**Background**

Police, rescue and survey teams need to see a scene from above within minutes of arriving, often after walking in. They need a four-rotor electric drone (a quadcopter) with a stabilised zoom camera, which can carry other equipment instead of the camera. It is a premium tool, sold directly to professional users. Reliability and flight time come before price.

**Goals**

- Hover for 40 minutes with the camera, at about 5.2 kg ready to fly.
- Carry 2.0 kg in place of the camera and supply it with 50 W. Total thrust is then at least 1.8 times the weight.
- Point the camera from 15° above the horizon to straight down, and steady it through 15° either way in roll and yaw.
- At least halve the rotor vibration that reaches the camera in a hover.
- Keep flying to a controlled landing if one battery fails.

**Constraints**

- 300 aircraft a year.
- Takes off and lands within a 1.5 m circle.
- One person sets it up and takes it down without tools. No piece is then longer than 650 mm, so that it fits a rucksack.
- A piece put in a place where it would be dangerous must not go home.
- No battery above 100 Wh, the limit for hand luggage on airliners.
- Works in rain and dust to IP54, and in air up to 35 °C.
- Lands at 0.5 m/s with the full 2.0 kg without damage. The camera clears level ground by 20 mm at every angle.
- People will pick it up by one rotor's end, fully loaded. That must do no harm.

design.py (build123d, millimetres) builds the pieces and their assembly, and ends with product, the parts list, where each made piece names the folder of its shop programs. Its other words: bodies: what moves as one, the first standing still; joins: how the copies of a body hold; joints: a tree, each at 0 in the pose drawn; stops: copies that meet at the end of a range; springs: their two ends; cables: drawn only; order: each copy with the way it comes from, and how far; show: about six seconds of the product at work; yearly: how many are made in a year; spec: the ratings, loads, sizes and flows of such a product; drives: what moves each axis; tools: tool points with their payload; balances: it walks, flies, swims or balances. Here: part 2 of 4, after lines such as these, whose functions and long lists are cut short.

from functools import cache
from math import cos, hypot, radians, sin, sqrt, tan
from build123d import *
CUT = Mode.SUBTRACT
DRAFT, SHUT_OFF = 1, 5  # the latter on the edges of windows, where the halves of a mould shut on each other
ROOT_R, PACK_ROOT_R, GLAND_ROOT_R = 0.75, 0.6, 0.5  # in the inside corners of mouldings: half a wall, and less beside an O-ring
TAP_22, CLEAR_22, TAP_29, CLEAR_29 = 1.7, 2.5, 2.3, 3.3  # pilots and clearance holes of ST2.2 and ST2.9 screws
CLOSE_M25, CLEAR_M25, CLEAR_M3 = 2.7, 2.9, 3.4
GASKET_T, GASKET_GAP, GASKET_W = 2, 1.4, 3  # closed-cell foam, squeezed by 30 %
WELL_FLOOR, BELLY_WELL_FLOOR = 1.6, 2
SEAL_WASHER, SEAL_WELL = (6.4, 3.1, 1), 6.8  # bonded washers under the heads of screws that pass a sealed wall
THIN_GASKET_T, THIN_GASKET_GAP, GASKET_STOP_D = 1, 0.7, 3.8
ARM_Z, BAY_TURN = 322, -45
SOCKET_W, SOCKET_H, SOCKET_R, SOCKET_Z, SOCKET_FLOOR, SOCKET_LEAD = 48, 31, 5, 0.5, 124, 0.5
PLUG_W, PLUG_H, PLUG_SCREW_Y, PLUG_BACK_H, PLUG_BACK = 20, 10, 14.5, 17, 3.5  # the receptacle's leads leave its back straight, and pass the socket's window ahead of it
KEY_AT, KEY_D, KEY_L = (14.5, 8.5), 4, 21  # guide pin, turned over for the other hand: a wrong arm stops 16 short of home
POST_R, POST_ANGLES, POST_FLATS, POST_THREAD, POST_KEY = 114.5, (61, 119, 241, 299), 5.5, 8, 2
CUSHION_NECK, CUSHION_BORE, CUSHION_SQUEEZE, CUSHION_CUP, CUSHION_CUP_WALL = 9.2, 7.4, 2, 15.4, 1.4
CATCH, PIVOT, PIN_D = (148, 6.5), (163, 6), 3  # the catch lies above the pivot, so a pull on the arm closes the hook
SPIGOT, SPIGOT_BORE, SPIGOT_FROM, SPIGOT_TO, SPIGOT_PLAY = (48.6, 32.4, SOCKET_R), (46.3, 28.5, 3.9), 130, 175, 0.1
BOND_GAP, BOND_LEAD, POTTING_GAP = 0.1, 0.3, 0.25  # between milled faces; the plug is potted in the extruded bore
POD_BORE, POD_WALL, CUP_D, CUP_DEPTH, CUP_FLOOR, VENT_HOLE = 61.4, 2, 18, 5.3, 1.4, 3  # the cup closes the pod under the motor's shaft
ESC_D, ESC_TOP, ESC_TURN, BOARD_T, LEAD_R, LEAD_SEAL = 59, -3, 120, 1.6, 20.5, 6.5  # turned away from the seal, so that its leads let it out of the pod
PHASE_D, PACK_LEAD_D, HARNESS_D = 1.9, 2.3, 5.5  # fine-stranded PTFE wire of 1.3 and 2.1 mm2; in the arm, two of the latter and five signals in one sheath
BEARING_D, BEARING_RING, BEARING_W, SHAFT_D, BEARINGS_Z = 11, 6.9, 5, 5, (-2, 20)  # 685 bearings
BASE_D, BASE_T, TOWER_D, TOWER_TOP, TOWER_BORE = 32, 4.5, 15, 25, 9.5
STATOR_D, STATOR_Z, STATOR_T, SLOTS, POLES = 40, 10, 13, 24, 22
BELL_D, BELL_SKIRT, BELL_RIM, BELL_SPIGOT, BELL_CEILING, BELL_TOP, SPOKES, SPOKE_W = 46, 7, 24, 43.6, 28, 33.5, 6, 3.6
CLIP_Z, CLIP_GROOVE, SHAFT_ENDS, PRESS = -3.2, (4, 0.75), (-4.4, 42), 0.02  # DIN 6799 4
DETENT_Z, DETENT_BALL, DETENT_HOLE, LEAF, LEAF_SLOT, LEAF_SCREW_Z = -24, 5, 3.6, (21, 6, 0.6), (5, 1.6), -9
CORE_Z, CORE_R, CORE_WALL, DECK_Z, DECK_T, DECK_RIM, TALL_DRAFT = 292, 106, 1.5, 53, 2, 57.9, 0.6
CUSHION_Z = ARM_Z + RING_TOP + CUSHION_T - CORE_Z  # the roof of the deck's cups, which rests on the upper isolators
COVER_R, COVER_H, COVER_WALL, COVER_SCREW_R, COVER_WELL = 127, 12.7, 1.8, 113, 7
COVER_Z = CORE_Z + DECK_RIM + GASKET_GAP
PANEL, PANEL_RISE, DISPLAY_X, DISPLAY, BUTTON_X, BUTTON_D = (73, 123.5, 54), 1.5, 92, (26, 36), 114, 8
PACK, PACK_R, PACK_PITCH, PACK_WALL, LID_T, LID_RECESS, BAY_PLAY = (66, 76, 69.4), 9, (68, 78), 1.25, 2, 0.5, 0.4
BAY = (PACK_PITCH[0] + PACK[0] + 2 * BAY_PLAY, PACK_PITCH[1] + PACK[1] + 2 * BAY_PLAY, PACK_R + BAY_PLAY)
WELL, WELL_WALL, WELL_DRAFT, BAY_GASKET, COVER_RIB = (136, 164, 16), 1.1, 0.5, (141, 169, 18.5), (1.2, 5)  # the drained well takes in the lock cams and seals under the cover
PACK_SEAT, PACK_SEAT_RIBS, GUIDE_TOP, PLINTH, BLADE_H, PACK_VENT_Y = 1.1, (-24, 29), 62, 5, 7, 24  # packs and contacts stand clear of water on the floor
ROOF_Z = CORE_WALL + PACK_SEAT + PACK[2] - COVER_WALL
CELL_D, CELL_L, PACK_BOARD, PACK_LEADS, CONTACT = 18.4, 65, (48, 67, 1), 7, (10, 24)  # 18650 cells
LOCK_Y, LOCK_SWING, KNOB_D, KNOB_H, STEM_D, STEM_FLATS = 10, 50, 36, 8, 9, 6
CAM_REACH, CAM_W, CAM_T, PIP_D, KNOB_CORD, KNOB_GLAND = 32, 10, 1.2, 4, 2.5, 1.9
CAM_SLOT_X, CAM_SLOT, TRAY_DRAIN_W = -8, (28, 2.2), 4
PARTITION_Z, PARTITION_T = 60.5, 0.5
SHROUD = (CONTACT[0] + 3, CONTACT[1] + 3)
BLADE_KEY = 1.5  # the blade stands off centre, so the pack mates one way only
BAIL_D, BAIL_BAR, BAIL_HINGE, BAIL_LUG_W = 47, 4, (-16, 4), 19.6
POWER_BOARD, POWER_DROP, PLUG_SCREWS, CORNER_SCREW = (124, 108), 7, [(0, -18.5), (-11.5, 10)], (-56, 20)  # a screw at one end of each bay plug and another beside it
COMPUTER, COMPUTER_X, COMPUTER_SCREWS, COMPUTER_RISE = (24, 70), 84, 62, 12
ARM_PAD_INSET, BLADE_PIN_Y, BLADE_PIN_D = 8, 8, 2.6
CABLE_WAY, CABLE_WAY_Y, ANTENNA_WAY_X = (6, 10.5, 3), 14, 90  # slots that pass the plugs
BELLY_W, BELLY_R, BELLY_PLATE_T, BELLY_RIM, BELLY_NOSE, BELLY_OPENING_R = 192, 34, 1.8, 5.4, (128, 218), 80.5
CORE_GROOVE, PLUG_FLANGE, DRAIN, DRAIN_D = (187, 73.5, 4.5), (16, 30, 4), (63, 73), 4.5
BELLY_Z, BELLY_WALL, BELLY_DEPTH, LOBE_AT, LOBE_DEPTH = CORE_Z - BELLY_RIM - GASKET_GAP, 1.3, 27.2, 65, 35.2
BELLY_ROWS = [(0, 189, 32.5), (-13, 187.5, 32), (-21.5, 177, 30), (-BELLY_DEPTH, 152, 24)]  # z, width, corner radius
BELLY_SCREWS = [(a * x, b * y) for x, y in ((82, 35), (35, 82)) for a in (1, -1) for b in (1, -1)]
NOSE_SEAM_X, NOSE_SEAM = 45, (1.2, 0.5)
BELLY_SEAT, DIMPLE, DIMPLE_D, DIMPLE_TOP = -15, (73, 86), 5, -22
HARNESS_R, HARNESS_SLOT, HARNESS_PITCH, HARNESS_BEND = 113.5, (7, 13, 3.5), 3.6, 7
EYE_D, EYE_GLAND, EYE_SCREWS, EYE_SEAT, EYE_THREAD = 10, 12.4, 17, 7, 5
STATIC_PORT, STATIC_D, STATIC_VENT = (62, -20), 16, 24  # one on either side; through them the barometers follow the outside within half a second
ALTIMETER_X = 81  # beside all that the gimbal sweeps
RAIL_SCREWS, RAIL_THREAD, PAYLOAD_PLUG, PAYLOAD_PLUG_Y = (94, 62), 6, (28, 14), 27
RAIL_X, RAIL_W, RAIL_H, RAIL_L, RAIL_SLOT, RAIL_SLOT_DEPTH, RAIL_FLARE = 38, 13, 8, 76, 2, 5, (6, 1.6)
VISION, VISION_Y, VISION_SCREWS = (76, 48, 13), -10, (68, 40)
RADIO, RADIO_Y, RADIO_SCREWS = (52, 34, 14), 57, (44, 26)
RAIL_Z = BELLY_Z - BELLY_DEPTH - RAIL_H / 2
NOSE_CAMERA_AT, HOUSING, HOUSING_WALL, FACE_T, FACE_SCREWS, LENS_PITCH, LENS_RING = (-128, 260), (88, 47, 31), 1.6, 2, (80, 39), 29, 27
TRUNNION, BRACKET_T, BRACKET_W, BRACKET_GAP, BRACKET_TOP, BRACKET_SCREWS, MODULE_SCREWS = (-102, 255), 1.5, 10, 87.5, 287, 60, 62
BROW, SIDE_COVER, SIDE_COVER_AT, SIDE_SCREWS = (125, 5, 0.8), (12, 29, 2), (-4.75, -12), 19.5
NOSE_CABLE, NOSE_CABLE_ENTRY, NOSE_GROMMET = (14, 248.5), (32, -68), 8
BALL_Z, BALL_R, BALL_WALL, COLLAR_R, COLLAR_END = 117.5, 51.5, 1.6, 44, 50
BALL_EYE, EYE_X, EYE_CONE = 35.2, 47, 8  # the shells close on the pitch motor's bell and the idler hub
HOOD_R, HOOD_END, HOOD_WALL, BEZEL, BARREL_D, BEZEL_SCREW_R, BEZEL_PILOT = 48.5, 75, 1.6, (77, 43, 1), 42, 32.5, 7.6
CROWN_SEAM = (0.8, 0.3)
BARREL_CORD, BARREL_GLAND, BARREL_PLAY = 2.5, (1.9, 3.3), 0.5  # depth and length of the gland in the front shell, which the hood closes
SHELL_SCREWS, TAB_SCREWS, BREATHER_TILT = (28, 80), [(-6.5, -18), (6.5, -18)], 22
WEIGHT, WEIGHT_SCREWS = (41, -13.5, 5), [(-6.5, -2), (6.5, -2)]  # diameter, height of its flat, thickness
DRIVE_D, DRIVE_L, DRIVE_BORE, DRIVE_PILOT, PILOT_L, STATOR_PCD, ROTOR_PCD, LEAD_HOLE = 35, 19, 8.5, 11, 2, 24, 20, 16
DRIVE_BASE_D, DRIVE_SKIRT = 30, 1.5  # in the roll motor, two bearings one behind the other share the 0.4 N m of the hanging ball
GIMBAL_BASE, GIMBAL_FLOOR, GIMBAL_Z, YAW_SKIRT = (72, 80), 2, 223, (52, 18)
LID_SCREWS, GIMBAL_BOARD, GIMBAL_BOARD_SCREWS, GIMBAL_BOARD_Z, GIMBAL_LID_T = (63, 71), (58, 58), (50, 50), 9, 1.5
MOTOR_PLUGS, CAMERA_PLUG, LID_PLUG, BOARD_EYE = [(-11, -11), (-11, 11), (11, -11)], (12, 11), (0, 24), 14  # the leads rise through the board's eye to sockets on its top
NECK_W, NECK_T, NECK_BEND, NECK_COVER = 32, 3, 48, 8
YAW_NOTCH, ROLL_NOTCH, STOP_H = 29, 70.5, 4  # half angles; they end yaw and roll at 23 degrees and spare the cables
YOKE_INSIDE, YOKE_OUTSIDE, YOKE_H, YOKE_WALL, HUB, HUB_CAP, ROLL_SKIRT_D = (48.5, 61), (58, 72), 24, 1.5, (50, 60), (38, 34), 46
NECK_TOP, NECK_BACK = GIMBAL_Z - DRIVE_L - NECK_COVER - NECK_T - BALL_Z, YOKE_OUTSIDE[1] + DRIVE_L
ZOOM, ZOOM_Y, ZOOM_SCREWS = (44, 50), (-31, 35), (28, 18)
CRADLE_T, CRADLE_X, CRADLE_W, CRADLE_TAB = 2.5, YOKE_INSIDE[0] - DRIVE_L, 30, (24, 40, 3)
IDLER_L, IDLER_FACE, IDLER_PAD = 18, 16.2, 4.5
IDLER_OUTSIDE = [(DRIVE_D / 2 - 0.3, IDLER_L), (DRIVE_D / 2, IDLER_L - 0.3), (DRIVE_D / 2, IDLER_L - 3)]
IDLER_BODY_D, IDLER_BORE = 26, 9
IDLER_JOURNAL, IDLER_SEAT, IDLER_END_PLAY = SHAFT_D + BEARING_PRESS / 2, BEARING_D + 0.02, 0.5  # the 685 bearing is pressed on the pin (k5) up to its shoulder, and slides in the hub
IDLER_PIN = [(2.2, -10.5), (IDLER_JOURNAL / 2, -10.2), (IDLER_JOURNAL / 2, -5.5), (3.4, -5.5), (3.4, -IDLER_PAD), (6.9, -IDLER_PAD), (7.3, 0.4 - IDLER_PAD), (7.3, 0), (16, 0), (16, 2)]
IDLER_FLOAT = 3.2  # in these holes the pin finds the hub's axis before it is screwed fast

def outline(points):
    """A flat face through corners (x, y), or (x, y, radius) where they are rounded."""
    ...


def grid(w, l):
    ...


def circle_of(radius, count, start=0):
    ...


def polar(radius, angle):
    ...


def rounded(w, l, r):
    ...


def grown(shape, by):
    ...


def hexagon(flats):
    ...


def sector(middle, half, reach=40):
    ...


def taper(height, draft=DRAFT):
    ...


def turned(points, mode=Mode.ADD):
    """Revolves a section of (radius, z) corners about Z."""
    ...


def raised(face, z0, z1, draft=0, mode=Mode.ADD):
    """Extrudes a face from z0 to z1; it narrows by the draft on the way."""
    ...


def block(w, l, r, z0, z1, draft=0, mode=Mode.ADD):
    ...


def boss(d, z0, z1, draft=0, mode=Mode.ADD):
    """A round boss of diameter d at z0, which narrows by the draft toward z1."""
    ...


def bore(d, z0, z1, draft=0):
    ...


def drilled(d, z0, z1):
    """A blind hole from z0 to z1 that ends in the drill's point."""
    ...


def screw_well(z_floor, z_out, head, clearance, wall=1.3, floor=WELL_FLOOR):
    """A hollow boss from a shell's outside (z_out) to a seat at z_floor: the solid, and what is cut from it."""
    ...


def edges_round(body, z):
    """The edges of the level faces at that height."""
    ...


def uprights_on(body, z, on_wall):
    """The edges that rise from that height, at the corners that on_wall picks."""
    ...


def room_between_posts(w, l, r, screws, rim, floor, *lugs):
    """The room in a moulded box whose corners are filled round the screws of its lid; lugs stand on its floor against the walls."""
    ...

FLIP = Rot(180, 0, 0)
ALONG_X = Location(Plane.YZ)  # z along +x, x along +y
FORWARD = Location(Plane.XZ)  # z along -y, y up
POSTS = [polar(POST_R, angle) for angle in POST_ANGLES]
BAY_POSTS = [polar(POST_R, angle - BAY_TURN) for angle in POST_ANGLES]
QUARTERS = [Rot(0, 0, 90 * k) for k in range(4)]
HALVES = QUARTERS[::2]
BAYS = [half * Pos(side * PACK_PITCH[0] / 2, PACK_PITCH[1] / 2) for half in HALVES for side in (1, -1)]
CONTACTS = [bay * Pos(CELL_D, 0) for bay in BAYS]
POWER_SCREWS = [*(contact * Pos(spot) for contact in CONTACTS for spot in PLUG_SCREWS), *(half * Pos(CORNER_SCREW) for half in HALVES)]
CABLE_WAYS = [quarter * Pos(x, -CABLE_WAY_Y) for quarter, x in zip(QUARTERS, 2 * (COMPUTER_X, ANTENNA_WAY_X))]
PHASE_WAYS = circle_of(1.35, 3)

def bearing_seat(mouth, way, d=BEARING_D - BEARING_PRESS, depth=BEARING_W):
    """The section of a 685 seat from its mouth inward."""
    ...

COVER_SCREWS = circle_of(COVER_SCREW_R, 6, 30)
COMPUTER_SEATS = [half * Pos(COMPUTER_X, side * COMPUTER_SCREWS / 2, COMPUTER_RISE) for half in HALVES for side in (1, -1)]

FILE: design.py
def make_core():
    foot, rim, well_top = CORE_R - taper(DECK_Z, TALL_DRAFT), COVER_R - 0.3, ROOF_Z - GASKET_GAP
    with BuildPart() as guide:
        block(2, 6, 0, CORE_WALL, GUIDE_TOP, WELL_DRAFT)
        with Locations(ALONG_X):
            raised(outline([(-3, GUIDE_TOP - 12), (3, GUIDE_TOP), (-3, GUIDE_TOP)]), -1, 1, mode=CUT)
    with BuildPart() as well:
        block(*grown(WELL, WELL_WALL + taper(well_top - CORE_WALL, WELL_DRAFT)), CORE_WALL, well_top, WELL_DRAFT)
        block(*WELL, well_top, CORE_WALL, WELL_DRAFT, CUT)
        with Locations([bay * Pos(0, PACK[1] / 2 + 3) for bay in BAYS]):
            add(guide.part)
        fillet(uprights_on(well, CORE_WALL, lambda x, y: x < PACK_PITCH[0] / 2 + 2 and abs(y - WELL[1] / 2) < 1), ROOT_R)
    with BuildPart() as core:
        turned([(0, 0), (foot, 0, 1), (CORE_R, DECK_Z, ROOT_R), (rim - 0.1, DECK_Z, 1.5), (rim, DECK_RIM), (rim - GASKET_W + 0.4, DECK_RIM), (rim - GASKET_W + 0.2, DECK_Z + DECK_T, ROOT_R),
                (CORE_R - CORE_WALL, DECK_Z + DECK_T, 1), (foot - CORE_WALL, CORE_WALL), (0, CORE_WALL)])
        add(well.part)
        block(BAY[0] - 24, 1.6, 0, CORE_WALL, 10, TALL_DRAFT)
        block(1.6, BAY[1] - 24, 0, CORE_WALL, 10, TALL_DRAFT)
        with Locations([bay * Pos(x, 0) for bay in BAYS for x in PACK_SEAT_RIBS]):
            block(1.2, PACK[1] - 26, 0.5, CORE_WALL, CORE_WALL + PACK_SEAT)
        top = COVER_Z - CORE_Z + COVER_WELL
        with Locations(COVER_SCREWS):
            boss(6.4, DECK_Z + DECK_T, top, DRAFT)
            bore(TAP_29 + 0.1, top, DECK_Z + DECK_T, TALL_DRAFT)
        with Locations(COMPUTER_SEATS):
            boss(5.4, CORE_WALL - COMPUTER_RISE, 0, DRAFT)
            bore(TAP_22, 0, -7)
        fillet(edges_round(core, CORE_WALL), ROOT_R)
        with Locations([half * Pos(DRAIN) for half in HALVES]):
            bore(DRAIN_D, 0, CORE_WALL)
        with Locations(POWER_SCREWS):
            boss(5.4, 0, -POWER_DROP, DRAFT)
            bore(TAP_22, -POWER_DROP, 0)
        with Locations(BAY_POSTS):
            boss(CUSHION_CUP + 2 * CUSHION_CUP_WALL, DECK_Z + DECK_T, CUSHION_Z + DECK_T, DRAFT)
            boss(9.5, CUSHION_Z + DECK_T, CUSHION_Z + DECK_T + POST_KEY, DRAFT)
            bore(CUSHION_CUP, DECK_Z, CUSHION_Z, DRAFT)
            raised(hexagon(POST_FLATS + 0.15), CUSHION_Z, CUSHION_Z + POST_KEY, mode=CUT)
            bore(CLEAR_M3, CUSHION_Z, CUSHION_Z + DECK_T + POST_KEY)
        with Locations(CABLE_WAYS):
            block(*CABLE_WAY, 0, CORE_WALL, mode=CUT)
        with Locations(CONTACTS):
            block(CONTACT[0] + 0.6, CONTACT[1] + 0.6, 1.3, 0, CORE_WALL, mode=CUT)
    return core.part


def cover_body(wall):
    r, top = COVER_R - wall, COVER_H - wall
    with BuildPart() as body:
        turned([(0, 0), (r, 0), (r, 2), (r - 0.4, top - 2.2, 6 - wall), (r - 13, top, 20), (0, top)])
        with Locations(((PANEL[0] + PANEL[1]) / 2, 0)):
            block(PANEL[1] - PANEL[0] - 2 * wall, PANEL[2] - 2 * wall, 5 - wall, 0, top + PANEL_RISE, 3)
    return body.part


def cover_well():
    return screw_well(COVER_WELL, COVER_H - 0.2, SEAL_WELL, CLEAR_29)


def make_top_cover():
    well, hollow = cover_well()
    top, roof, (rib, depth) = COVER_H + PANEL_RISE, COVER_H - COVER_WALL, COVER_RIB
    with BuildPart() as ribs:  # they carry the screws' pull to the bay's gasket
        block(*grown(BAY_GASKET, 0.2 + rib), roof, roof - depth, DRAFT)
        with Locations([(0, y) for _, y in COVER_SCREWS[:4:3]]):
            block(2 * COVER_SCREWS[0][0] - SEAL_WELL, rib, 0, roof, COVER_WELL, DRAFT)
        block(rib, 2 * COVER_SCREW_R - SEAL_WELL, 0, roof, COVER_WELL, DRAFT)
        block(*grown(BAY_GASKET, 0.3), roof - depth, roof, DRAFT, CUT)
    with BuildPart() as cover:
        add(cover_body(0))
        add(cover_body(COVER_WALL), mode=CUT)
        block(*BAY, roof, COVER_H, mode=CUT)
        add(ribs.part)
        with Locations(COVER_SCREWS):
            add(well)
            add(hollow, mode=CUT)
        with Locations((DISPLAY_X, 0)):
            block(*DISPLAY, 2, top, top - 1, mode=CUT)
            block(DISPLAY[0] - 4, DISPLAY[1] - 4, 1, top, top - COVER_WALL, mode=CUT)
        with Locations((BUTTON_X, 0)):
            bore(BUTTON_D + 0.2, top, top - COVER_WALL)
    return cover.part


def make_display_window():
    with BuildPart() as window:
        block(DISPLAY[0] - 0.4, DISPLAY[1] - 0.4, 2, 0, 1)
    return window.part


def make_cover_gasket():
    with BuildPart() as gasket:
        boss(2 * COVER_R, 0, GASKET_T)
        Hole(COVER_R - GASKET_W - 0.2)
    return gasket.part


def gasket_band(w, l, r, band, t=GASKET_T):
    with BuildPart() as gasket:
        block(w, l, r, 0, t)
        block(*grown((w, l, r), -band), 0, t, mode=CUT)
    return gasket.part


def make_bay_gasket():
    return gasket_band(*BAY_GASKET, GASKET_W)


def make_plug_gasket():
    return gasket_band(*PLUG_FLANGE, (PLUG_FLANGE[0] - CONTACT[0]) / 2)


def circuit_board(w, l, t, screws):
    with BuildPart() as board:
        block(w, l, 3, 0, t)
        if screws:
            with Locations(screws):
                Hole(CLEAR_22 / 2)
    return board.part


ARM_PADS = [quarter * Pos(POWER_BOARD[k % 2] / 2 - ARM_PAD_INSET, 0) for k, quarter in enumerate(QUARTERS)]


def make_power_board():
    # Hangs face down, so its y is the core's -y
    with BuildPart() as board:
        add(circuit_board(*POWER_BOARD, BOARD_T, [(FLIP * screw).position for screw in POWER_SCREWS]))
        with Locations([(FLIP * contact * Pos(0, side * BLADE_PIN_Y)).position for contact in CONTACTS for side in (1, -1)]):
            Hole(BLADE_PIN_D / 2)
    return board.part


def make_flight_computer_board():
    return circuit_board(*COMPUTER, BOARD_T, circle_of(COMPUTER_SCREWS / 2, 2, 90))


def make_pack_board():
    return circuit_board(*PACK_BOARD, [])


def make_gimbal_board():
    with BuildPart() as board:
        add(circuit_board(*GIMBAL_BOARD, BOARD_T, grid(*GIMBAL_BOARD_SCREWS)))
        Hole(BOARD_EYE / 2)
    return board.part


# ---------------------------------------------------------------- battery pack; z = 0 under the case, +y outward

CASE_TOP = PACK[2] - LID_T


def pack_windows():
    """The cam's slot in the rim, and the notch that drains the tray under it."""
    with BuildPart() as windows:
        with Locations((CAM_SLOT_X, PACK[1] / 2)):
            block(CAM_SLOT[0] + 2 * taper(CAM_SLOT[1], SHUT_OFF), 10, 0, CASE_TOP, CASE_TOP - CAM_SLOT[1], SHUT_OFF)
            block(TRAY_DRAIN_W + 1, 10, 0, CASE_TOP, PARTITION_Z + PARTITION_T, SHUT_OFF)
    return windows.part


def make_pack_case():
    with BuildPart() as room:
        block(PACK[0] - 2 * PACK_WALL, PACK[1] - 2 * PACK_WALL, PACK_R - PACK_WALL, CASE_TOP, PACK_WALL, TALL_DRAFT)
        with Locations(grid(PACK[0], 40)):
            block(6.4, 2.2, 0, PACK_WALL, PARTITION_Z, TALL_DRAFT, CUT)
        fillet(uprights_on(room, PACK_WALL, lambda x, y: x > PACK[0] / 2 - 2.5 and y < 25), PACK_ROOT_R)
        fillet(edges_round(room, PACK_WALL), PACK_ROOT_R)
    with BuildPart() as case:
        block(*PACK[:2], PACK_R, CASE_TOP, 0, TALL_DRAFT)
        add(room.part, mode=CUT)
        add(pack_windows(), mode=CUT)
        with Locations((CELL_D, 0)):
            block(SHROUD[0] + 0.2, SHROUD[1] + 0.2, 2.1, 0, PACK_WALL, mode=CUT)
            with Locations((0, PACK_VENT_Y)):
                bore(4, 0, PACK_WALL)
    return case.part


def make_pack_partition():
    # Bonded all round, it keeps the rain that passes the cam's slot from the cells
    with BuildPart() as partition:
        block(PACK[0] - 2 * PACK_WALL - 0.4, PACK[1] - 2 * PACK_WALL - 0.4, PACK_R - PACK_WALL - 0.1, 0, PARTITION_T)
    return partition.part


def make_pack_lid():
    # z = 0 on the case's rim; two pips stop the cam
    w, l, r = PACK[0] - 2 * PACK_WALL - 0.2, PACK[1] - 2 * PACK_WALL - 0.2, PACK_R - PACK_WALL - 0.1
    with BuildPart() as lid:
        block(w, l, r, 0, -2)
        block(w - 2.4, l - 2.4, r - 1.2, 0, -2, mode=CUT)
        with Locations((-8, PACK[1] / 2)):
            block(32, 10, 0, 0, -2, mode=CUT)
        block(*PACK[:2], PACK_R, 0, LID_T)
        chamfer(lid.edges().group_by(Axis.Z)[-1], 0.6)
        block(w - 2.4, l - 2.4, r - 1.2, 0, LID_RECESS, mode=CUT)
        with Locations((0, LOCK_Y)):
            boss(STEM_D + 9, LID_RECESS, 0)
            Hole((STEM_D + 0.4) / 2)
            with Locations(Pos((CAM_W + PIP_D) / 2, 14), Rot(0, 0, LOCK_SWING) * Pos(-(CAM_W + PIP_D) / 2, 14)):
                boss(PIP_D, LID_RECESS, -2)
    return lid.part


STEM_END = -LID_T - 0.1 - CAM_T


def stem_flats(play=0):
    with BuildSketch() as flats:
        Circle(STEM_D / 2 + play)
        Rectangle(STEM_FLATS + 2 * play, 2 * STEM_D, mode=Mode.INTERSECT)
    return flats.face()


def make_lock_knob():
    # z = 0 on the lid; the groove takes the O-ring that seals and brakes it
    r, (hinge_y, hinge_z) = KNOB_D / 2, BAIL_HINGE
    with BuildPart() as knob:
        turned([(STEM_D / 2, -LID_T - 0.1), (STEM_D / 2, KNOB_GLAND), (7.6, KNOB_GLAND), (7.6, 0.3), (9, 0.3), (9, KNOB_H - 1.9), (r - 1.4, KNOB_H - 3.2), (r - 1.4, 0.3), (r, 0.3),
                (r, KNOB_H - 2, 1.5), (6, KNOB_H, 30), (0, KNOB_H), (0, -LID_T - 0.1)])
        with Locations((0, hinge_y - 4.4)):
            block(KNOB_D, 20, 0, 0, KNOB_H, mode=CUT)
        with Locations((0, hinge_y + 1.5)):
            block(BAIL_LUG_W, 10, 1.5, 0.3, KNOB_H - 0.5)
        raised(stem_flats(), STEM_END, -LID_T)
        bore(TAP_29, STEM_END, STEM_END + 9.5)
        with Locations(Pos(0, hinge_y, hinge_z) * ALONG_X):
            bore(PIN_D - 0.05, -r, r)
    return knob.part


def make_bail():
    # The heels of its ears meet the lid when it stands upright
    r, (hinge_y, hinge_z), ear = BAIL_D / 2, BAIL_HINGE, BAIL_LUG_W / 2 + 0.3
    with BuildPart() as bail:
        turned([(r - BAIL_BAR, 0, 1), (r, 0, 1.5), (r, 2 * hinge_z, 1.9), (r - BAIL_BAR, 2 * hinge_z, 1.9)])
        with Locations((0, r - 2.5, 2 * hinge_z - 1)):
            with Locations(ALONG_X):
                block(5, 6, 2.4, -8, 8)
        with Locations((0, hinge_y - 10)):
            block(BAIL_D, 22, 0, 0, 2 * hinge_z, mode=CUT)
        with Locations(Pos(0, hinge_y, hinge_z) * ALONG_X):
            for side in (1, -1):
                raised(outline([(-hinge_z, hinge_z), (-hinge_z, -hinge_z, hinge_z), (hinge_z, -hinge_z, 1), (hinge_z, hinge_z, 2)]), side * ear, side * (ear + 8))
            bore(PIN_D + 0.3, -r, r)
    return bail.part


def make_lock_cam():
    with BuildPart() as cam:
        boss(STEM_D + 5, 0, CAM_T)
        with Locations((0, CAM_REACH / 2)):
            block(CAM_W, CAM_REACH, 3, 0, CAM_T)
        raised(stem_flats(0.1), 0, CAM_T, mode=CUT)
    return cam.part


# ---------------------------------------------------------------- belly

HARNESS_WAYS = [quarter * Rot(0, 0, 45) * Pos(HARNESS_R, 0) for quarter in QUARTERS]
BRACKET_SEATS = [(side * BRACKET_SCREWS / 2, TRUNNION[0]) for side in (1, -1)]
EYES = [Pos(x, y, -LOBE_DEPTH) for x, y in grid(2 * LOBE_AT, 2 * LOBE_AT)]
ALTIMETER = Pos(ALTIMETER_X, 0, -BELLY_DEPTH) * Rot(0, 0, 90)
STATIC_PORTS = [half * Pos(STATIC_PORT) for half in HALVES]
DIMPLES = grid(2 * DIMPLE[0], 2 * DIMPLE[1])
DRAIN_CHUTES = [half * Pos((Rot(0, 0, BAY_TURN) * Pos(DRAIN)).position) for half in HALVES]
VISION_SEATS = [(x, y + VISION_Y) for x, y in grid(*VISION_SCREWS)]
RADIO_SEATS = [(x, y + side * RADIO_Y) for side in (1, -1) for x, y in grid(*RADIO_SCREWS)]
BOSS_END = BELLY_Z + BELLY_SEAT - CORE_Z
EYE_BOSSES = circle_of(EYE_SCREWS / 2, 2)


def make_belly_plate():
    w, r, width = CORE_GROOVE
    with BuildPart() as bead:
        block(w + 2.4, w + 2.4, r + 1.2, -1, -GASKET_GAP - 1.4, DRAFT)
        block(w - 2 * width - 2.4, w - 2 * width - 2.4, r - width - 1.2, -GASKET_GAP - 1.4, -1, DRAFT, CUT)
    with BuildPart() as groove:
        block(w, w, r, 0, -GASKET_GAP)
        block(w - 2 * width, w - 2 * width, r - width, 0, -GASKET_GAP, mode=CUT)
    with BuildPart() as plate:
        block(*BELLY_NOSE, 7, 0, -BELLY_RIM, DRAFT)
        block(BELLY_NOSE[0] - 3.2, BELLY_NOSE[1] - 3.2, 5.4, -BELLY_RIM, -BELLY_PLATE_T, DRAFT, CUT)
        block(BELLY_W + 0.2, BELLY_W + 0.2, BELLY_R, 0, -BELLY_RIM, DRAFT)
        block(BELLY_W - 2 * GASKET_W, BELLY_W - 2 * GASKET_W, BELLY_R - GASKET_W, -BELLY_RIM, -BELLY_PLATE_T, DRAFT, CUT)
        add(bead.part)
        add(groove.part, mode=CUT)
        bore(2 * BELLY_OPENING_R, 0, -BELLY_PLATE_T)
        with Locations(BELLY_SCREWS):
            boss(6.6, -BELLY_PLATE_T, BOSS_END, TALL_DRAFT)
            bore(TAP_29, 0, BOSS_END)
            bore(4, 0, BOSS_END + 8, DRAFT)
        with Locations(BRACKET_SEATS):
            boss(5.4, -BELLY_PLATE_T, BRACKET_TOP - CORE_Z, DRAFT)
            bore(TAP_22, 0, BRACKET_TOP - CORE_Z)
        with Locations(POSTS):
            bore(CLEAR_M3, 0, -BELLY_PLATE_T)
        for places, slot in ((HARNESS_WAYS, HARNESS_SLOT), ([Rot(0, 0, BAY_TURN) * way for way in CABLE_WAYS], CABLE_WAY)):
            with Locations(places):
                block(*slot, 0, -BELLY_PLATE_T, mode=CUT)
        with Locations(DRAIN_CHUTES):
            block(3.6, 8, 1, 0, -2.2, mode=CUT)
        with Locations([(side * NOSE_SEAM_X, -BELLY_NOSE[1] / 2) for side in (1, -1)]):
            block(NOSE_SEAM[0], 2 * NOSE_SEAM[1], 0, -BELLY_RIM, 0, DRAFT, CUT)
    return plate.part


def make_belly_gasket():
    return gasket_band(BELLY_W + 0.4, BELLY_W + 0.4, BELLY_R + 0.2, GASKET_W + 0.2)


def make_core_gasket():
    w, r, groove = CORE_GROOVE
    return gasket_band(w - 0.6, w - 0.6, r - 0.3, groove - 0.6)


@cache
def belly_body(wall):
    """The tray with its four camera lobes, or with a wall the room in it."""
    lifts, insets = (0, 0.3, 0.7, 1), (1, 1, 0.75, 0.25)
    with BuildPart() as body:
        loft([Pos(0, 0, z + wall * lift) * rounded(w - 2 * wall * inset, w - 2 * wall * inset, r - wall * inset) for (z, w, r), lift, inset in zip(BELLY_ROWS, lifts, insets)], ruled=True)
        with Locations(EYES):
            turned([(0, wall), (15 - wall * 0.4, wall, 6 - wall), (26.2 - wall, 11.5 + wall * 0.4, 12 - wall), (27 - wall, LOBE_DEPTH - 5), (0, LOBE_DEPTH - 5)])
    return body.part


def belly_well():
    return screw_well(BELLY_SEAT, -BELLY_DEPTH, SEAL_WELL, CLEAR_29, floor=BELLY_WELL_FLOOR)


@cache
def belly_casting():
    well, hollow = belly_well()
    floor = BELLY_WALL - BELLY_DEPTH
    with BuildPart() as wells:
        with Locations(BELLY_SCREWS):
            add(well)
        with Locations(DIMPLES):
            boss(DIMPLE_D + 2 * BELLY_WALL, -LOBE_DEPTH, DIMPLE_TOP + BELLY_WALL)
        add(belly_body(BELLY_WALL / 2), mode=Mode.INTERSECT)
    with BuildPart() as belly:
        add(belly_body(0))
        block(BELLY_W, BELLY_W, BELLY_R, 0, -BELLY_WALL)
        add(belly_body(BELLY_WALL), mode=CUT)
        add(wells.part)
        with Locations(BELLY_SCREWS):
            add(hollow, mode=CUT)
        with Locations(DIMPLES):
            bore(DIMPLE_D, -LOBE_DEPTH, DIMPLE_TOP)
        with Locations(grid(*RAIL_SCREWS)):
            boss(6.2, floor - 0.5, RAIL_THREAD + 2 - BELLY_DEPTH)
        with Locations(*EYES, ALTIMETER):
            boss(EYE_GLAND + 2.8, 0, EYE_SEAT - 0.4)
            with Locations(EYE_BOSSES):
                boss(4.4, 0, EYE_SEAT)
            turned([(0, 0), (EYE_D / 2 + 0.1, 0), (EYE_D / 2 + 0.1, BELLY_WALL), (EYE_GLAND / 2, BELLY_WALL), (EYE_GLAND / 2, EYE_SEAT - 1), (EYE_GLAND / 2 + 0.4, EYE_SEAT - 0.4),
                    (EYE_GLAND / 2 + 0.4, EYE_SEAT), (0, EYE_SEAT)], CUT)
        for places, d in ((STATIC_PORTS, STATIC_D), (NOSE_CABLE_ENTRY, NOSE_GROMMET)):
            with Locations(places):
                bore(d, -BELLY_DEPTH, floor)
        with Locations((0, PAYLOAD_PLUG_Y)):
            block(PAYLOAD_PLUG[0] + 0.3, PAYLOAD_PLUG[1] + 0.3, 1, -BELLY_DEPTH, floor, mode=CUT)
    return belly.part


def make_belly():
    with BuildPart() as belly:
        add(belly_casting())
        with Locations(*VISION_SEATS, *RADIO_SEATS):
            bore(CLEAR_M25, -BELLY_DEPTH, BELLY_WALL - BELLY_DEPTH)
        with Locations(grid(*RAIL_SCREWS)):
            drilled(3, -BELLY_DEPTH, RAIL_THREAD - BELLY_DEPTH)
        with Locations(*EYES, ALTIMETER), Locations(EYE_BOSSES):
            drilled(2, EYE_SEAT, EYE_SEAT - EYE_THREAD)
    return belly.part


RAIL_SECTION = [(0, -RAIL_H / 2), (RAIL_W, -RAIL_H / 2), (RAIL_W, RAIL_H / 2), (0, RAIL_H / 2), (0, RAIL_SLOT / 2), (RAIL_SLOT_DEPTH, RAIL_SLOT / 2),
                (RAIL_SLOT_DEPTH, -RAIL_SLOT / 2), (0, -RAIL_SLOT / 2)]


def make_payload_rail():
    # Runs along z; x = 0 is its inner face. The slot's mouths are flared to lead the gimbal in
    with BuildPart() as rail:
        raised(outline(RAIL_SECTION), -RAIL_L / 2, RAIL_L / 2)
        with Locations([Pos(RAIL_SCREWS[0] / 2 - RAIL_X, 0, side * RAIL_SCREWS[1] / 2) * FORWARD for side in (1, -1)]):
            bore(CLEAR_M3, -RAIL_H, RAIL_H)
        with Locations(ALONG_X):
            bore(5, 0, RAIL_W)
            root, mouth = RAIL_L / 2 - RAIL_FLARE[0], RAIL_SLOT / 2 + RAIL_FLARE[1]
            with Locations(HALVES):
                raised(outline([(RAIL_SLOT / 2, root), (mouth, RAIL_L / 2), (-mouth, RAIL_L / 2), (-RAIL_SLOT / 2, root)]), 0, RAIL_SLOT_DEPTH, mode=CUT)
    return rail.part


# ---------------------------------------------------------------- front camera

INSERT_AT = (TRUNNION[1] - NOSE_CAMERA_AT[1], NOSE_CAMERA_AT[0] - TRUNNION[0])
MODULE_SEAT = -7
SIDES = [Pos(side * HOUSING[0] / 2, 0, -THIN_GASKET_GAP) * Rot(0, side * DRAFT, 0) * Pos(0, *SIDE_COVER_AT) * Rot(0, side * 90, 0) for side in (1, -1)]
SIDE_HOLES = circle_of(SIDE_SCREWS / 2, 2, 90)


@cache
def camera_housing_moulding():
    w, h, depth = HOUSING
    rim, floor = -THIN_GASKET_GAP, HOUSING_WALL - depth
    with BuildPart() as lugs:
        with Locations([(side * (w / 2 - 3), INSERT_AT[0]) for side in (1, -1)]):
            block(3.4, 9, 0, floor, INSERT_AT[1] + 5, DRAFT)
        for (_, y), to_post in zip(SIDE_HOLES, (0, 4)):
            with Locations([(side * (w / 2 - 3.4), SIDE_COVER_AT[0] + y - to_post / 2) for side in (1, -1)]):
                block(5, 5 + to_post, 0, floor, SIDE_COVER_AT[1] + 2.5, DRAFT)
    with BuildPart() as housing:
        block(w, h, 5, rim, -depth, DRAFT)
        fillet(housing.edges().group_by(Axis.Z)[0], 2)
        add(room_between_posts(*grown((w, h, 5), -HOUSING_WALL), FACE_SCREWS, rim, floor, lugs.part), mode=CUT)
        with Locations(grid(*FACE_SCREWS)):
            boss(GASKET_STOP_D, rim, 0)
            bore(TAP_22, 0, -7)
        with Locations((NOSE_CABLE[0], NOSE_CABLE[1] - NOSE_CAMERA_AT[1])):
            bore(NOSE_GROMMET, -depth, floor)
    return housing.part


def make_camera_housing():
    with BuildPart() as housing:
        add(camera_housing_moulding())
        with Locations(Pos(0, *INSERT_AT) * ALONG_X):
            bore(4, -HOUSING[0], HOUSING[0])
        with Locations(SIDES), Locations(SIDE_HOLES):
            bore(TAP_22, 0, -7)
    return housing.part


def make_side_cover():
    with BuildPart() as cover:
        block(*SIDE_COVER[:2], 2, 0, SIDE_COVER[2])
        with Locations(SIDE_HOLES):
            Hole(CLEAR_22 / 2)
    return cover.part


def make_face_gasket():
    return gasket_band(*HOUSING[:2], 5, HOUSING_WALL, THIN_GASKET_T)


def make_camera_face():
    with BuildPart() as face:
        block(*HOUSING[:2], 5, 0, FACE_T)
        fillet(face.edges().group_by(Axis.Z)[-1], 1)
        radius, sag, depth = BROW
        with Locations((0, HOUSING[1] / 2 - sag + radius)):
            bore(2 * radius, FACE_T, FACE_T - depth, 45)
        with Locations(circle_of(LENS_PITCH / 2, 2)):
            turned([(7, 0), (LENS_RING / 2, 0), (LENS_RING / 2, FACE_T), (LENS_RING / 2 - 0.8, FACE_T + 1.2), (11, FACE_T + 1.2), (9.5, FACE_T), (7, FACE_T)])
            Hole(7)
        with Locations(grid(*FACE_SCREWS)):
            Hole(CLEAR_22 / 2)
        with Locations(circle_of(MODULE_SCREWS / 2, 2)):
            boss(5, 0, MODULE_SEAT, DRAFT)
            bore(TAP_22, MODULE_SEAT, 0)
    return face.part


def channel(half, depth, t):
    """The section of a sheet bent to a U on a radius of one thickness; its web's outside is y = 0."""
    return outline([(half, depth), (half, 0, 2 * t), (-half, 0, 2 * t), (-half, depth), (t - half, depth), (t - half, t, t), (half - t, t, t), (half - t, depth)])

def make_camera_bracket():
    # Lies on its web, legs up
    half, reach = BRACKET_GAP / 2 + BRACKET_T, BRACKET_TOP - TRUNNION[1]
    with BuildPart() as bracket:
        with Locations(FORWARD):
            raised(channel(half, reach + BRACKET_W / 2, BRACKET_T), -BRACKET_W / 2, BRACKET_W / 2)
        with Locations(ALONG_X):
            raised(outline([(BRACKET_W / 2, 0), (BRACKET_W / 2, reach + BRACKET_W / 2, 4), (-BRACKET_W / 2, reach + BRACKET_W / 2, 4), (-BRACKET_W / 2, 0)]), -half, half, mode=Mode.INTERSECT)
            with Locations((0, reach)):
                bore(CLEAR_M3, -half, half)
        with Locations(circle_of(BRACKET_SCREWS / 2, 2)):
            bore(CLEAR_22, 0, BRACKET_T)
    return bracket.part


# ---------------------------------------------------------------- gimbal

STATOR_HOLES, ROTOR_HOLES = circle_of(STATOR_PCD / 2, 4, 45), circle_of(ROTOR_PCD / 2, 4, 45)
IDLER_HOLES = circle_of(ROTOR_PCD / 2, 2, 90)


def make_gimbal_lid():
    # Its edges run in the rails; the ears stop it and the notches take the index plungers
    half, length, ear = RAIL_X + RAIL_SLOT_DEPTH - 0.3, GIMBAL_BASE[1] / 2, RAIL_L / 2 + 0.4
    side = [(half - 3.5, -length), (half, -length + 9), (half, ear), (half + 2.4, ear, 0.6), (half + 2.4, length + 4, 3)]
    with BuildPart() as lid:
        raised(outline([*side, *((-x, *rest) for x, *rest in side[::-1])]), 0, GIMBAL_LID_T)
        with Locations(circle_of(half, 2)):
            block(7, 2.9, 1, 0, GIMBAL_LID_T, mode=CUT)
        with Locations(grid(*LID_SCREWS)):
            Hole(CLEAR_22 / 2)
        with Locations((0, PAYLOAD_PLUG_Y)):
            block(PAYLOAD_PLUG[0] + 0.3, PAYLOAD_PLUG[1] + 0.3, 1, 0, GIMBAL_LID_T, mode=CUT)
    return lid.part


BASE_H, BASE_WALL = RAIL_Z - RAIL_SLOT / 2 - GIMBAL_Z, 1.5


def make_lid_gasket():
    return gasket_band(*GIMBAL_BASE, 6, BASE_WALL, THIN_GASKET_T)


def make_gimbal_base():
    (w, l), (d, drop), rim = GIMBAL_BASE, YAW_SKIRT, BASE_H - THIN_GASKET_GAP
    with BuildPart() as base:
        block(w, l, 6, rim, 0, DRAFT)
        fillet(base.edges().group_by(Axis.Z)[0], 2)
        add(room_between_posts(*grown((w, l, 6), -BASE_WALL), LID_SCREWS, rim, GIMBAL_FLOOR), mode=CUT)
        turned([(d / 2 - 2, 0), (d / 2, 0), (d / 2 - 0.4, -drop, 1), (d / 2 - 1.7, -drop)])
        fillet([edge for edge in edges_round(base, 0) if edge.is_closed], ROOT_R)
        raised(sector(90, YAW_NOTCH), -drop, STOP_H - drop, DRAFT, CUT)
        with Locations(grid(*LID_SCREWS)):
            boss(GASKET_STOP_D, rim, BASE_H)
            bore(TAP_22, BASE_H, BASE_H - 7)
        with Locations(grid(*GIMBAL_BOARD_SCREWS)):
            boss(5, GIMBAL_FLOOR, GIMBAL_BOARD_Z, DRAFT)
            bore(TAP_22, GIMBAL_BOARD_Z, GIMBAL_BOARD_Z - 6.5)
        fillet([edge for edge in edges_round(base, GIMBAL_FLOOR) if edge.is_closed], ROOT_R)
        bore(LEAD_HOLE, 0, GIMBAL_FLOOR)
        with Locations(STATOR_HOLES):
            bore(CLEAR_M25, 0, GIMBAL_FLOOR)
    return base.part


def neck_band(inner, outer, width):
    """A band round the back of the ball, between two distances from the neck's inner face, with round ends about the yaw and roll axes."""
    def edge(out):
        return [(0, NECK_TOP + out), (NECK_BACK + out, NECK_TOP + out, NECK_BEND + out), (NECK_BACK + out, 0)]
    with BuildPart() as band:
        with Locations(ALONG_X):
            raised(outline([*edge(inner), *edge(outer)[::-1]]), -width / 2, width / 2)
        boss(width, NECK_TOP + inner, NECK_TOP + outer)
        with Locations(FORWARD):
            boss(width, -NECK_BACK - inner, -NECK_BACK - outer)
    return band.part


def make_neck():
    with BuildPart() as neck:
        add(neck_band(0, NECK_T, NECK_W))
        with Locations(ROTOR_HOLES):
            bore(CLEAR_M25, NECK_TOP, NECK_TOP + NECK_T)
        with Locations(FORWARD):
            bore(LEAD_HOLE, -NECK_BACK, -NECK_BACK - NECK_T)
            with Locations(STATOR_HOLES):
                bore(CLEAR_M25, -NECK_BACK, -NECK_BACK - NECK_T)
    return neck.part


def make_neck_cover():
    near, far = NECK_T, NECK_T + NECK_COVER
    with BuildPart() as cover:
        add(neck_band(near, far, NECK_W))
        add(neck_band(near, far - 1.3, NECK_W - 2.6), mode=CUT)
        for place, holes, z in ((Pos(), ROTOR_HOLES, NECK_TOP), (Rot(-90, 0, 0), STATOR_HOLES, NECK_BACK)):
            with Locations(place), Locations(holes):
                boss(5.8, z + near, z + far)
                bore(CLEAR_M25, z + near, z + far)
        bore(DRIVE_PILOT + 0.2, NECK_TOP + far, NECK_TOP + far - 1.3)
        with Locations((0, YAW_SKIRT[0] / 2 - 1)):
            boss(5, NECK_TOP + far, NECK_TOP + far + STOP_H)
    return cover.part


def yoke_band(wall):
    (xi, yi), (xo, yo) = YOKE_INSIDE, YOKE_OUTSIDE
    xi, yi, xo, yo = xi + wall, yi + wall, xo - wall, yo - wall * 4 / 3
    with BuildPart() as band:
        raised(outline([(xi, 15), (xi, yi, 30 + wall), (-xi, yi, 30 + wall), (-xi, 15), (-xo, 15), (-xo, yo, 42 - wall), (xo, yo, 42 - wall), (xo, 15)]), wall - YOKE_H / 2, YOKE_H / 2 - wall)
        fillet([edge for edge in band.edges().filter_by(Plane.XY) if edge.center().Y > 18], 3 - wall)
    return band.part


def make_yoke():
    (xi, yi), back, (d, end), rim = YOKE_INSIDE, YOKE_OUTSIDE[1], HUB, NECK_BACK - 1
    hubs = [half * ALONG_X for half in HALVES]
    with BuildPart() as saddle:  # the pitch motor's base slides into it
        raised(sector(0, 80), xi - 1, xi)
        boss(DRIVE_BASE_D + 4, xi - 1, xi, mode=Mode.INTERSECT)
        bore(DRIVE_BASE_D + 0.1, xi - 1, xi)
    with BuildPart() as yoke:
        add(yoke_band(0))
        with Locations(hubs):
            turned([(0, xi), (d / 2, xi, 1), (d / 2, end - 6, 6), (d / 2 - 5, end, 3), (0, end)])
        with Locations(Rot(-90, 0, 0)):
            turned([(0, back - 2), (ROLL_SKIRT_D / 2, back - 2, 1.5), (ROLL_SKIRT_D / 2, rim + STOP_H), (ROLL_SKIRT_D / 2 - 1.3, rim + STOP_H), (ROLL_SKIRT_D / 2 - 1.3, back), (0, back)])
            raised(sector(-90, ROLL_NOTCH), rim, rim + STOP_H, mode=CUT)
            bore(DRIVE_PILOT + 0.2, back - 3, back)
            with Locations(ROTOR_HOLES):
                bore(CLEAR_M25, back - 3, back)
                bore(5, yi, yi + 3)
        add(yoke_band(YOKE_WALL), mode=CUT)
        with Locations(hubs):
            turned([(0, xi + 2), (d / 2 - YOKE_WALL, xi + 2), (d / 2 - YOKE_WALL, end - 6.6, 4.5), (d / 2 - 5.7, end - YOKE_WALL), (0, end - YOKE_WALL)], CUT)
            bore(HUB_CAP[1], end - YOKE_WALL, end)
            bore(LEAD_HOLE, xi, xi + 2)
        with Locations(hubs[0]):
            add(saddle.part)
            with Locations(STATOR_HOLES):
                bore(CLEAR_M25, xi, xi + 2)
        with Locations(hubs[1]):
            boss(2 * IDLER_PIN[-1][0], xi, xi + IDLER_PAD)
            bore(LEAD_HOLE, xi, xi + IDLER_PAD)
            with Locations(circle_of(STATOR_PCD / 2, 2)):
                bore(TAP_22, xi, xi + IDLER_PAD)
    return yoke.part


def make_hub_cap():
    # z = 0 on the hub; its bead catches behind the hub's wall
    r = HUB_CAP[1] / 2
    with BuildPart() as cap:
        turned([(0, 0), (r - 1.6, 0), (r - 1.6, -3.6), (r - 0.3, -3.6), (r + 0.6, -YOKE_WALL - 0.5), (r + 0.6, -YOKE_WALL), (r, -YOKE_WALL), (r, 0), (HUB_CAP[0] / 2, 0),
                (HUB_CAP[0] / 2, 2, 1.5), (0, 2.2)])
    return cap.part


def make_cradle():
    # z = 0 under its floor; the pitch motor is on +x, the idler on -x
    t, axis, (tab_w, tab_y, tab_top) = CRADLE_T, ZOOM[1] / 2 + CRADLE_T, CRADLE_TAB
    with BuildPart() as cradle:
        with Locations(FORWARD):
            raised(channel(CRADLE_X, axis + CRADLE_W / 2, t), -CRADLE_W / 2, CRADLE_W / 2)
        with Locations(ALONG_X):
            raised(outline([(CRADLE_W / 2, 0), (CRADLE_W / 2, axis + CRADLE_W / 2, 12), (-CRADLE_W / 2, axis + CRADLE_W / 2, 12), (-CRADLE_W / 2, 0)]), -CRADLE_X, CRADLE_X, mode=Mode.INTERSECT)
            raised(outline([(0, 0), (tab_y, 0, 2 * t), (tab_y, axis + tab_top), (tab_y - t, axis + tab_top), (tab_y - t, t, t), (0, t)]), -tab_w / 2, tab_w / 2)
            with Locations((0, axis)):
                bore(DRIVE_PILOT + 0.2, 0, CRADLE_X)
                with Locations(ROTOR_HOLES):
                    bore(CLEAR_M25, 0, CRADLE_X)
                    bore(4.5, -CRADLE_X, 0)
                with Locations(IDLER_HOLES):
                    bore(2.5, -CRADLE_X, 0)
        with Locations(grid(*ZOOM_SCREWS)):
            bore(CLEAR_M25, 0, t)
        with Locations(Pos(0, 0, axis) * FORWARD), Locations(*TAB_SCREWS, *WEIGHT_SCREWS):
            bore(2.5, -tab_y, t - tab_y)
    return cradle.part


def make_trim_weight():
    # Balances the hood and the lens about the pitch axis
    d, flat, t = WEIGHT
    with BuildPart() as weight:
        boss(d, 0, t)
        with Locations((0, flat - d / 2)):
            block(d, d, 0, 0, t, mode=CUT)
        with Locations(WEIGHT_SCREWS):
            Hole(CLEAR_M25 / 2)
    return weight.part


def idler_seat():
    return bearing_seat(IDLER_L, -1, IDLER_SEAT, BEARING_W + IDLER_END_PLAY)


def make_idler_hub():
    seat = idler_seat()
    with BuildPart() as hub:
        turned([*IDLER_OUTSIDE, (IDLER_BODY_D / 2, IDLER_OUTSIDE[-1][1]), (IDLER_BODY_D / 2, 0), (IDLER_BORE / 2, 0), (IDLER_BORE / 2, seat[-1][1]), *seat[::-1]])
        with Locations(IDLER_HOLES):
            Hole(CLOSE_M25 / 2)
            bore(5, IDLER_FACE, IDLER_L)
    return hub.part


def make_idler_pin():
    with BuildPart() as pin:
        turned([(0, IDLER_PIN[0][1]), *IDLER_PIN, (0, IDLER_PIN[-1][1])])
        with Locations(circle_of(STATOR_PCD / 2, 2)):
            Hole(IDLER_FLOAT / 2)
    return pin.part


def dome(radius, way):
    """Half a sphere that is flattened to shallow cones round the two eyes."""
    apex = EYE_X - (BALL_R - radius) + taper(BALL_EYE / 2, EYE_CONE)
    edge = apex - taper(2 * BALL_R, EYE_CONE)
    with BuildPart() as half:
        Sphere(radius, arc_size1=min(0, 90 * way), arc_size2=max(0, 90 * way), align=None, rotation=(0, 0, 90))
        with Locations(ALONG_X):
            turned([(0, -apex), (2 * BALL_R, -edge), (2 * BALL_R, edge), (0, apex)], Mode.INTERSECT)
    return half.part


def seam_plan(inset):
    return dome(BALL_R - inset, 1).faces().filter_by(Plane.XY)[0].rotate(Axis.X, 180)


def front_body(wall):
    with BuildPart() as body:
        add(dome(BALL_R - wall, 1))
        block(2 * BALL_R, 2 * BALL_R, 0, COLLAR_END - 10, BALL_R, mode=CUT)
        boss(2 * (COLLAR_R - wall) + 0.6, 10, COLLAR_END - wall, DRAFT)
    return body.part


BEZEL_SCREWS = circle_of(BEZEL_SCREW_R, 3, 90)
BREATHER = Rot(BREATHER_TILT - 90, 0, 0) * Pos(0, 0, BALL_R)


def crown_seam():
    """The shallow groove over the top of the ball, from the breather to the collar."""
    width, depth = CROWN_SEAM
    with BuildPart() as seam:
        with Locations(ALONG_X):
            raised(outline([(0, 0), *(polar(2 * BALL_R, angle) for angle in (BREATHER_TILT, 45))]), -width / 2, width / 2)
        Sphere(BALL_R - depth, rotation=(0, 0, -90), mode=CUT)
        bore(2 * COLLAR_R + 1, 0, 2 * BALL_R)
    return seam.part


@cache
def front_shell_moulding():
    # z along the line of sight, y up
    gland, lip = BARREL_D + 2 * BARREL_GLAND[0], COLLAR_END - BARREL_GLAND[1] - BALL_WALL
    with BuildPart() as posts:
        with Locations(grid(*SHELL_SCREWS)):
            boss(6.4, COLLAR_END, 0, TALL_DRAFT)
        add(front_body(BALL_WALL / 2), mode=Mode.INTERSECT)
    with BuildPart() as shell:
        add(front_body(0))
        add(front_body(BALL_WALL), mode=CUT)
        raised(seam_plan(BALL_WALL / 2 - 0.05), 0, 1.7, mode=CUT)
        boss(gland + 2 * BALL_WALL, COLLAR_END - BALL_WALL, lip, DRAFT)
        with Locations(BEZEL_SCREWS):
            boss(5, COLLAR_END - BALL_WALL, COLLAR_END - BEZEL_PILOT - 1.2, DRAFT)
            bore(TAP_22, COLLAR_END, COLLAR_END - BEZEL_PILOT)
        fillet(edges_round(shell, COLLAR_END - BALL_WALL), ROOT_R)
        add(posts.part)
        with Locations(grid(*SHELL_SCREWS)):
            bore(TAP_22 + 0.1, 0, 9, TALL_DRAFT)
        bore(gland, COLLAR_END, COLLAR_END - BARREL_GLAND[1])
        bore(gland + 0.8, COLLAR_END, COLLAR_END - 0.7, 30)
        bore(BARREL_D + 2 * BARREL_PLAY, lip, COLLAR_END)
        bore(BARREL_D + 2 * BARREL_PLAY + 0.8, lip, lip + 0.4, 45)
        add(crown_seam(), mode=CUT)
        with Locations([half * ALONG_X for half in HALVES]):
            bore(BALL_EYE, EYE_X - 2.5, BALL_R)
    return shell.part


def make_front_shell():
    with BuildPart() as shell:
        add(front_shell_moulding())
        with Locations(BREATHER):
            bore(4, 1, -3)
    return shell.part


def rear_wells():
    return [(grid(*SHELL_SCREWS), screw_well(0, -BALL_R, 4.6, CLEAR_22, 1.2)), (TAB_SCREWS, screw_well(-CRADLE_TAB[1], -BALL_R, 5.2, CLEAR_M25, 1.2))]


def make_rear_shell():
    seats = rear_wells()
    with BuildPart() as wells:
        for places, (well, _) in seats:
            with Locations(places):
                add(well)
        add(dome(BALL_R - BALL_WALL / 2, -1), mode=Mode.INTERSECT)
    with BuildPart() as shell:
        add(dome(BALL_R, -1))
        raised(seam_plan(BALL_WALL / 2 + 0.05), 0, 1.5)
        add(dome(BALL_R - BALL_WALL, -1), mode=CUT)
        raised(seam_plan(BALL_WALL), 0, 1.5, mode=CUT)
        add(wells.part)
        for places, (_, hollow) in seats:
            with Locations(places):
                add(hollow, mode=CUT)
        with Locations([half * ALONG_X for half in HALVES]):
            bore(BALL_EYE, EYE_X - 2.5, BALL_R)
    return shell.part


HOOD_L = HOOD_END - COLLAR_END


def make_lens_hood():
    root = COLLAR_R - 0.4
    with BuildPart() as hood:
        turned([(BARREL_D / 2 + BARREL_PLAY, 0), (root, 0), (HOOD_R - 0.05, HOOD_L - 2), (HOOD_R, HOOD_L), (HOOD_R - HOOD_WALL, HOOD_L), (root - HOOD_WALL + 0.3, HOOD_WALL, 1), (BARREL_D / 2 + BARREL_PLAY, HOOD_WALL)])
        with Locations(BEZEL_SCREWS):
            Hole(CLEAR_22 / 2)
    return hood.part


def make_hood_rim():
    with BuildPart() as rim:
        turned([(HOOD_R - HOOD_WALL, 0), (HOOD_R + 0.05, 0), (HOOD_R + 0.05, -2), (HOOD_R + 0.9, -2), (HOOD_R + 0.9, 1.5, 1), (HOOD_R - HOOD_WALL, 1.5, 0.5)])
    return rim.part


def make_bezel():
    with BuildPart() as bezel:
        boss(BEZEL[0], 0, BEZEL[2])
        Hole(BEZEL[1] / 2)
        with Locations(BEZEL_SCREWS):
            Hole(CLEAR_22 / 2)
    return bezel.part


# ---------------------------------------------------------------- bought parts

@cache
def make_screw(d, length, head_d, head_h, point=False):
    """A button or pan head screw; a tapping screw has a point."""
    tip = [(0, -length), (0.1 * d, -length), (d / 2, 0.8 * d - length)] if point else [(0, -length), (0.38 * d, -length), (d / 2, 0.12 * d - length)]
    with BuildPart() as screw:
        turned([*tip, (d / 2, 0), (head_d / 2, 0), (head_d / 2, 0.3 * head_h), (0.41 * head_d, 0.7 * head_h), (0.25 * head_d, head_h), (0, head_h)])
        raised(outline(circle_of(0.36 * d, 6)), head_h, 0.4 * head_h, mode=CUT)
    return screw.part


def make_button_screw(d, length):
    return make_screw(d, length, *{2.5: (4.7, 1.4), 3: (5.7, 1.65)}[d])


def make_tapping_screw(d, length):
    return make_screw(d, length, *{2.2: (4.2, 1.8), 2.9: (5.5, 2.4)}[d], True)


def make_ring(outside, inside, height):
    with BuildPart() as ring:
        boss(outside, 0, height)
        if inside:
            Hole(inside / 2)
    return ring.part


def make_pin(length):
    with BuildPart() as pin:
        boss(PIN_D, 0, length)
        chamfer(pin.edges().filter_by(GeomType.CIRCLE), 0.3)
    return pin.part


def make_spring_pin(d, inside, length):
    # Drawn as fitted; it is 0.4 wider when free
    with BuildPart() as pin:
        boss(d, 0, length)
        chamfer(pin.edges().filter_by(GeomType.CIRCLE), 0.3)
        Hole(inside / 2)
        with Locations((d / 2, 0)):
            block(d, 0.3, 0, 0, length, mode=CUT)
    return pin.part


def make_o_ring(inside, cord):
    with BuildPart() as ring:
        Torus((inside + cord) / 2, cord / 2)
    return ring.part


def make_ball():
    with BuildPart() as ball:
        Sphere(DETENT_BALL / 2)
    return ball.part


def make_e_clip():
    with BuildPart() as clip:
        boss(9, 0, 0.7)
        Hole(CLIP_GROOVE[0] / 2)
        with Locations((3, 0)):
            block(6, 3.3, 0, 0, 0.7, mode=CUT)
    return clip.part


def make_grommet(hole, inside, wall):
    r = hole / 2
    with BuildPart() as grommet:
        turned([(inside / 2, 0.8), (r + 0.9, 0.8), (r + 0.9, 0), (r, 0), (r, -wall), (r + 0.9, -wall), (r + 0.9, -wall - 0.8), (inside / 2, -wall - 0.8)])
    return grommet.part


def make_harness_grommet():
    with BuildPart() as grommet:
        block(*HARNESS_SLOT, 0, -BELLY_PLATE_T)
        for z in (0, -BELLY_PLATE_T - 0.8):
            block(*grown(HARNESS_SLOT, 0.9), z, z + 0.8)
        with GridLocations(0, HARNESS_PITCH, 1, 3):
            Hole((PACK_LEAD_D - 0.1) / 2)
    return grommet.part


def make_wire_seal():
    with BuildPart() as seal:
        add(make_grommet(LEAD_SEAL, 0, POD_WALL))
        with Locations(PHASE_WAYS):
            Hole((PHASE_D - 0.05) / 2)
    return seal.part


def make_nut(flats, d, height):
    with BuildPart() as nut:
        raised(hexagon(flats), 0, height)
        Hole(d / 2)
    return nut.part


def make_stator():
    with BuildPart() as stator:
        boss(STATOR_D, STATOR_Z, STATOR_Z + STATOR_T)
        Hole(TOWER_D / 2 + 0.02)
        with PolarLocations(15, SLOTS), Locations(FORWARD):
            raised(outline([(3.5, STATOR_Z - 2.2, 1.5), (3.5, STATOR_Z + STATOR_T + 2.2, 1.5), (-3.5, STATOR_Z + STATOR_T + 1.8), (-3.5, STATOR_Z - 1.8)]), -1.3, 1.3)
    return stator.part


def make_magnet_ring():
    with BuildPart() as ring:
        boss(BELL_D, BELL_SKIRT, BELL_RIM)
        Hole(BELL_SPIGOT / 2 + 0.02)
        with PolarLocations(STATOR_D / 2 + 1.3, POLES):
            block(2, 4.6, 0, STATOR_Z - 0.3, BELL_RIM - 1.7)
    return ring.part


def make_arm_receptacle():
    # z = 0 on the socket's floor
    with BuildPart() as receptacle:
        block(2 * PLUG_SCREW_Y + 7, 2 * KEY_AT[1] + 7, 3, 0, 2)
        block(PLUG_W, PLUG_BACK_H, 2, -PLUG_BACK, 0)
        block(PLUG_W, PLUG_H, 2, 2, 9)
        block(PLUG_W - 3, PLUG_H - 3, 1, 9, 3, mode=CUT)
        block(PLUG_W - 1.6, PLUG_H - 1.6, 1.7, 9, 8.3, 45, CUT)
        with Locations(circle_of(PLUG_SCREW_Y, 2)):
            Hole(CLEAR_M25 / 2)
        with Locations(KEY_AT):
            turned([(0, 2), (KEY_D / 2, 2), (KEY_D / 2, KEY_L - 3), (KEY_D / 4, KEY_L), (0, KEY_L)])
    return receptacle.part


def make_arm_plug():
    # z = 0 on the spigot's end, where its flange seats
    key_end = KEY_L + SOCKET_FLOOR - SPIGOT_FROM + 0.8
    with BuildPart() as plug:
        block(PLUG_W - 3.8, PLUG_H - 3.8, 1, 3.2, -2.7)
        chamfer(plug.edges().group_by(Axis.Z)[0], 0.8)
    nose = plug.part
    with BuildPart() as plug:
        block(*grown((SOCKET_W, SOCKET_H, SOCKET_R), -0.6), -1.2, 0)
        block(*grown(SPIGOT_BORE, -POTTING_GAP), 0, 4)
        block(PLUG_W, PLUG_H, 2, 4, 12)
        block(PLUG_W + 1, PLUG_H + 1, 2.5, -1.2, 3.2, mode=CUT)
        add(nose)
        with Locations(KEY_AT):
            boss(KEY_D + 3, 4, key_end + 1)
            bore(KEY_D + 0.8, -1.2, key_end)
    return plug.part


def make_bay_plug():
    plinth = CORE_WALL + PLINTH
    with BuildPart() as plug:
        block(*CONTACT, 1.2, -POWER_DROP, plinth)
        chamfer(plug.edges().group_by(Axis.Z)[-1], 0.8)
        block(*PLUG_FLANGE, -GASKET_GAP - 1.6, -GASKET_GAP)
        with Locations((0, BLADE_KEY)):
            block(3, CONTACT[1] - 6, 1.4, plinth, plinth + BLADE_H)
        chamfer(plug.edges().group_by(Axis.Z)[-1], 1.1)
    return plug.part
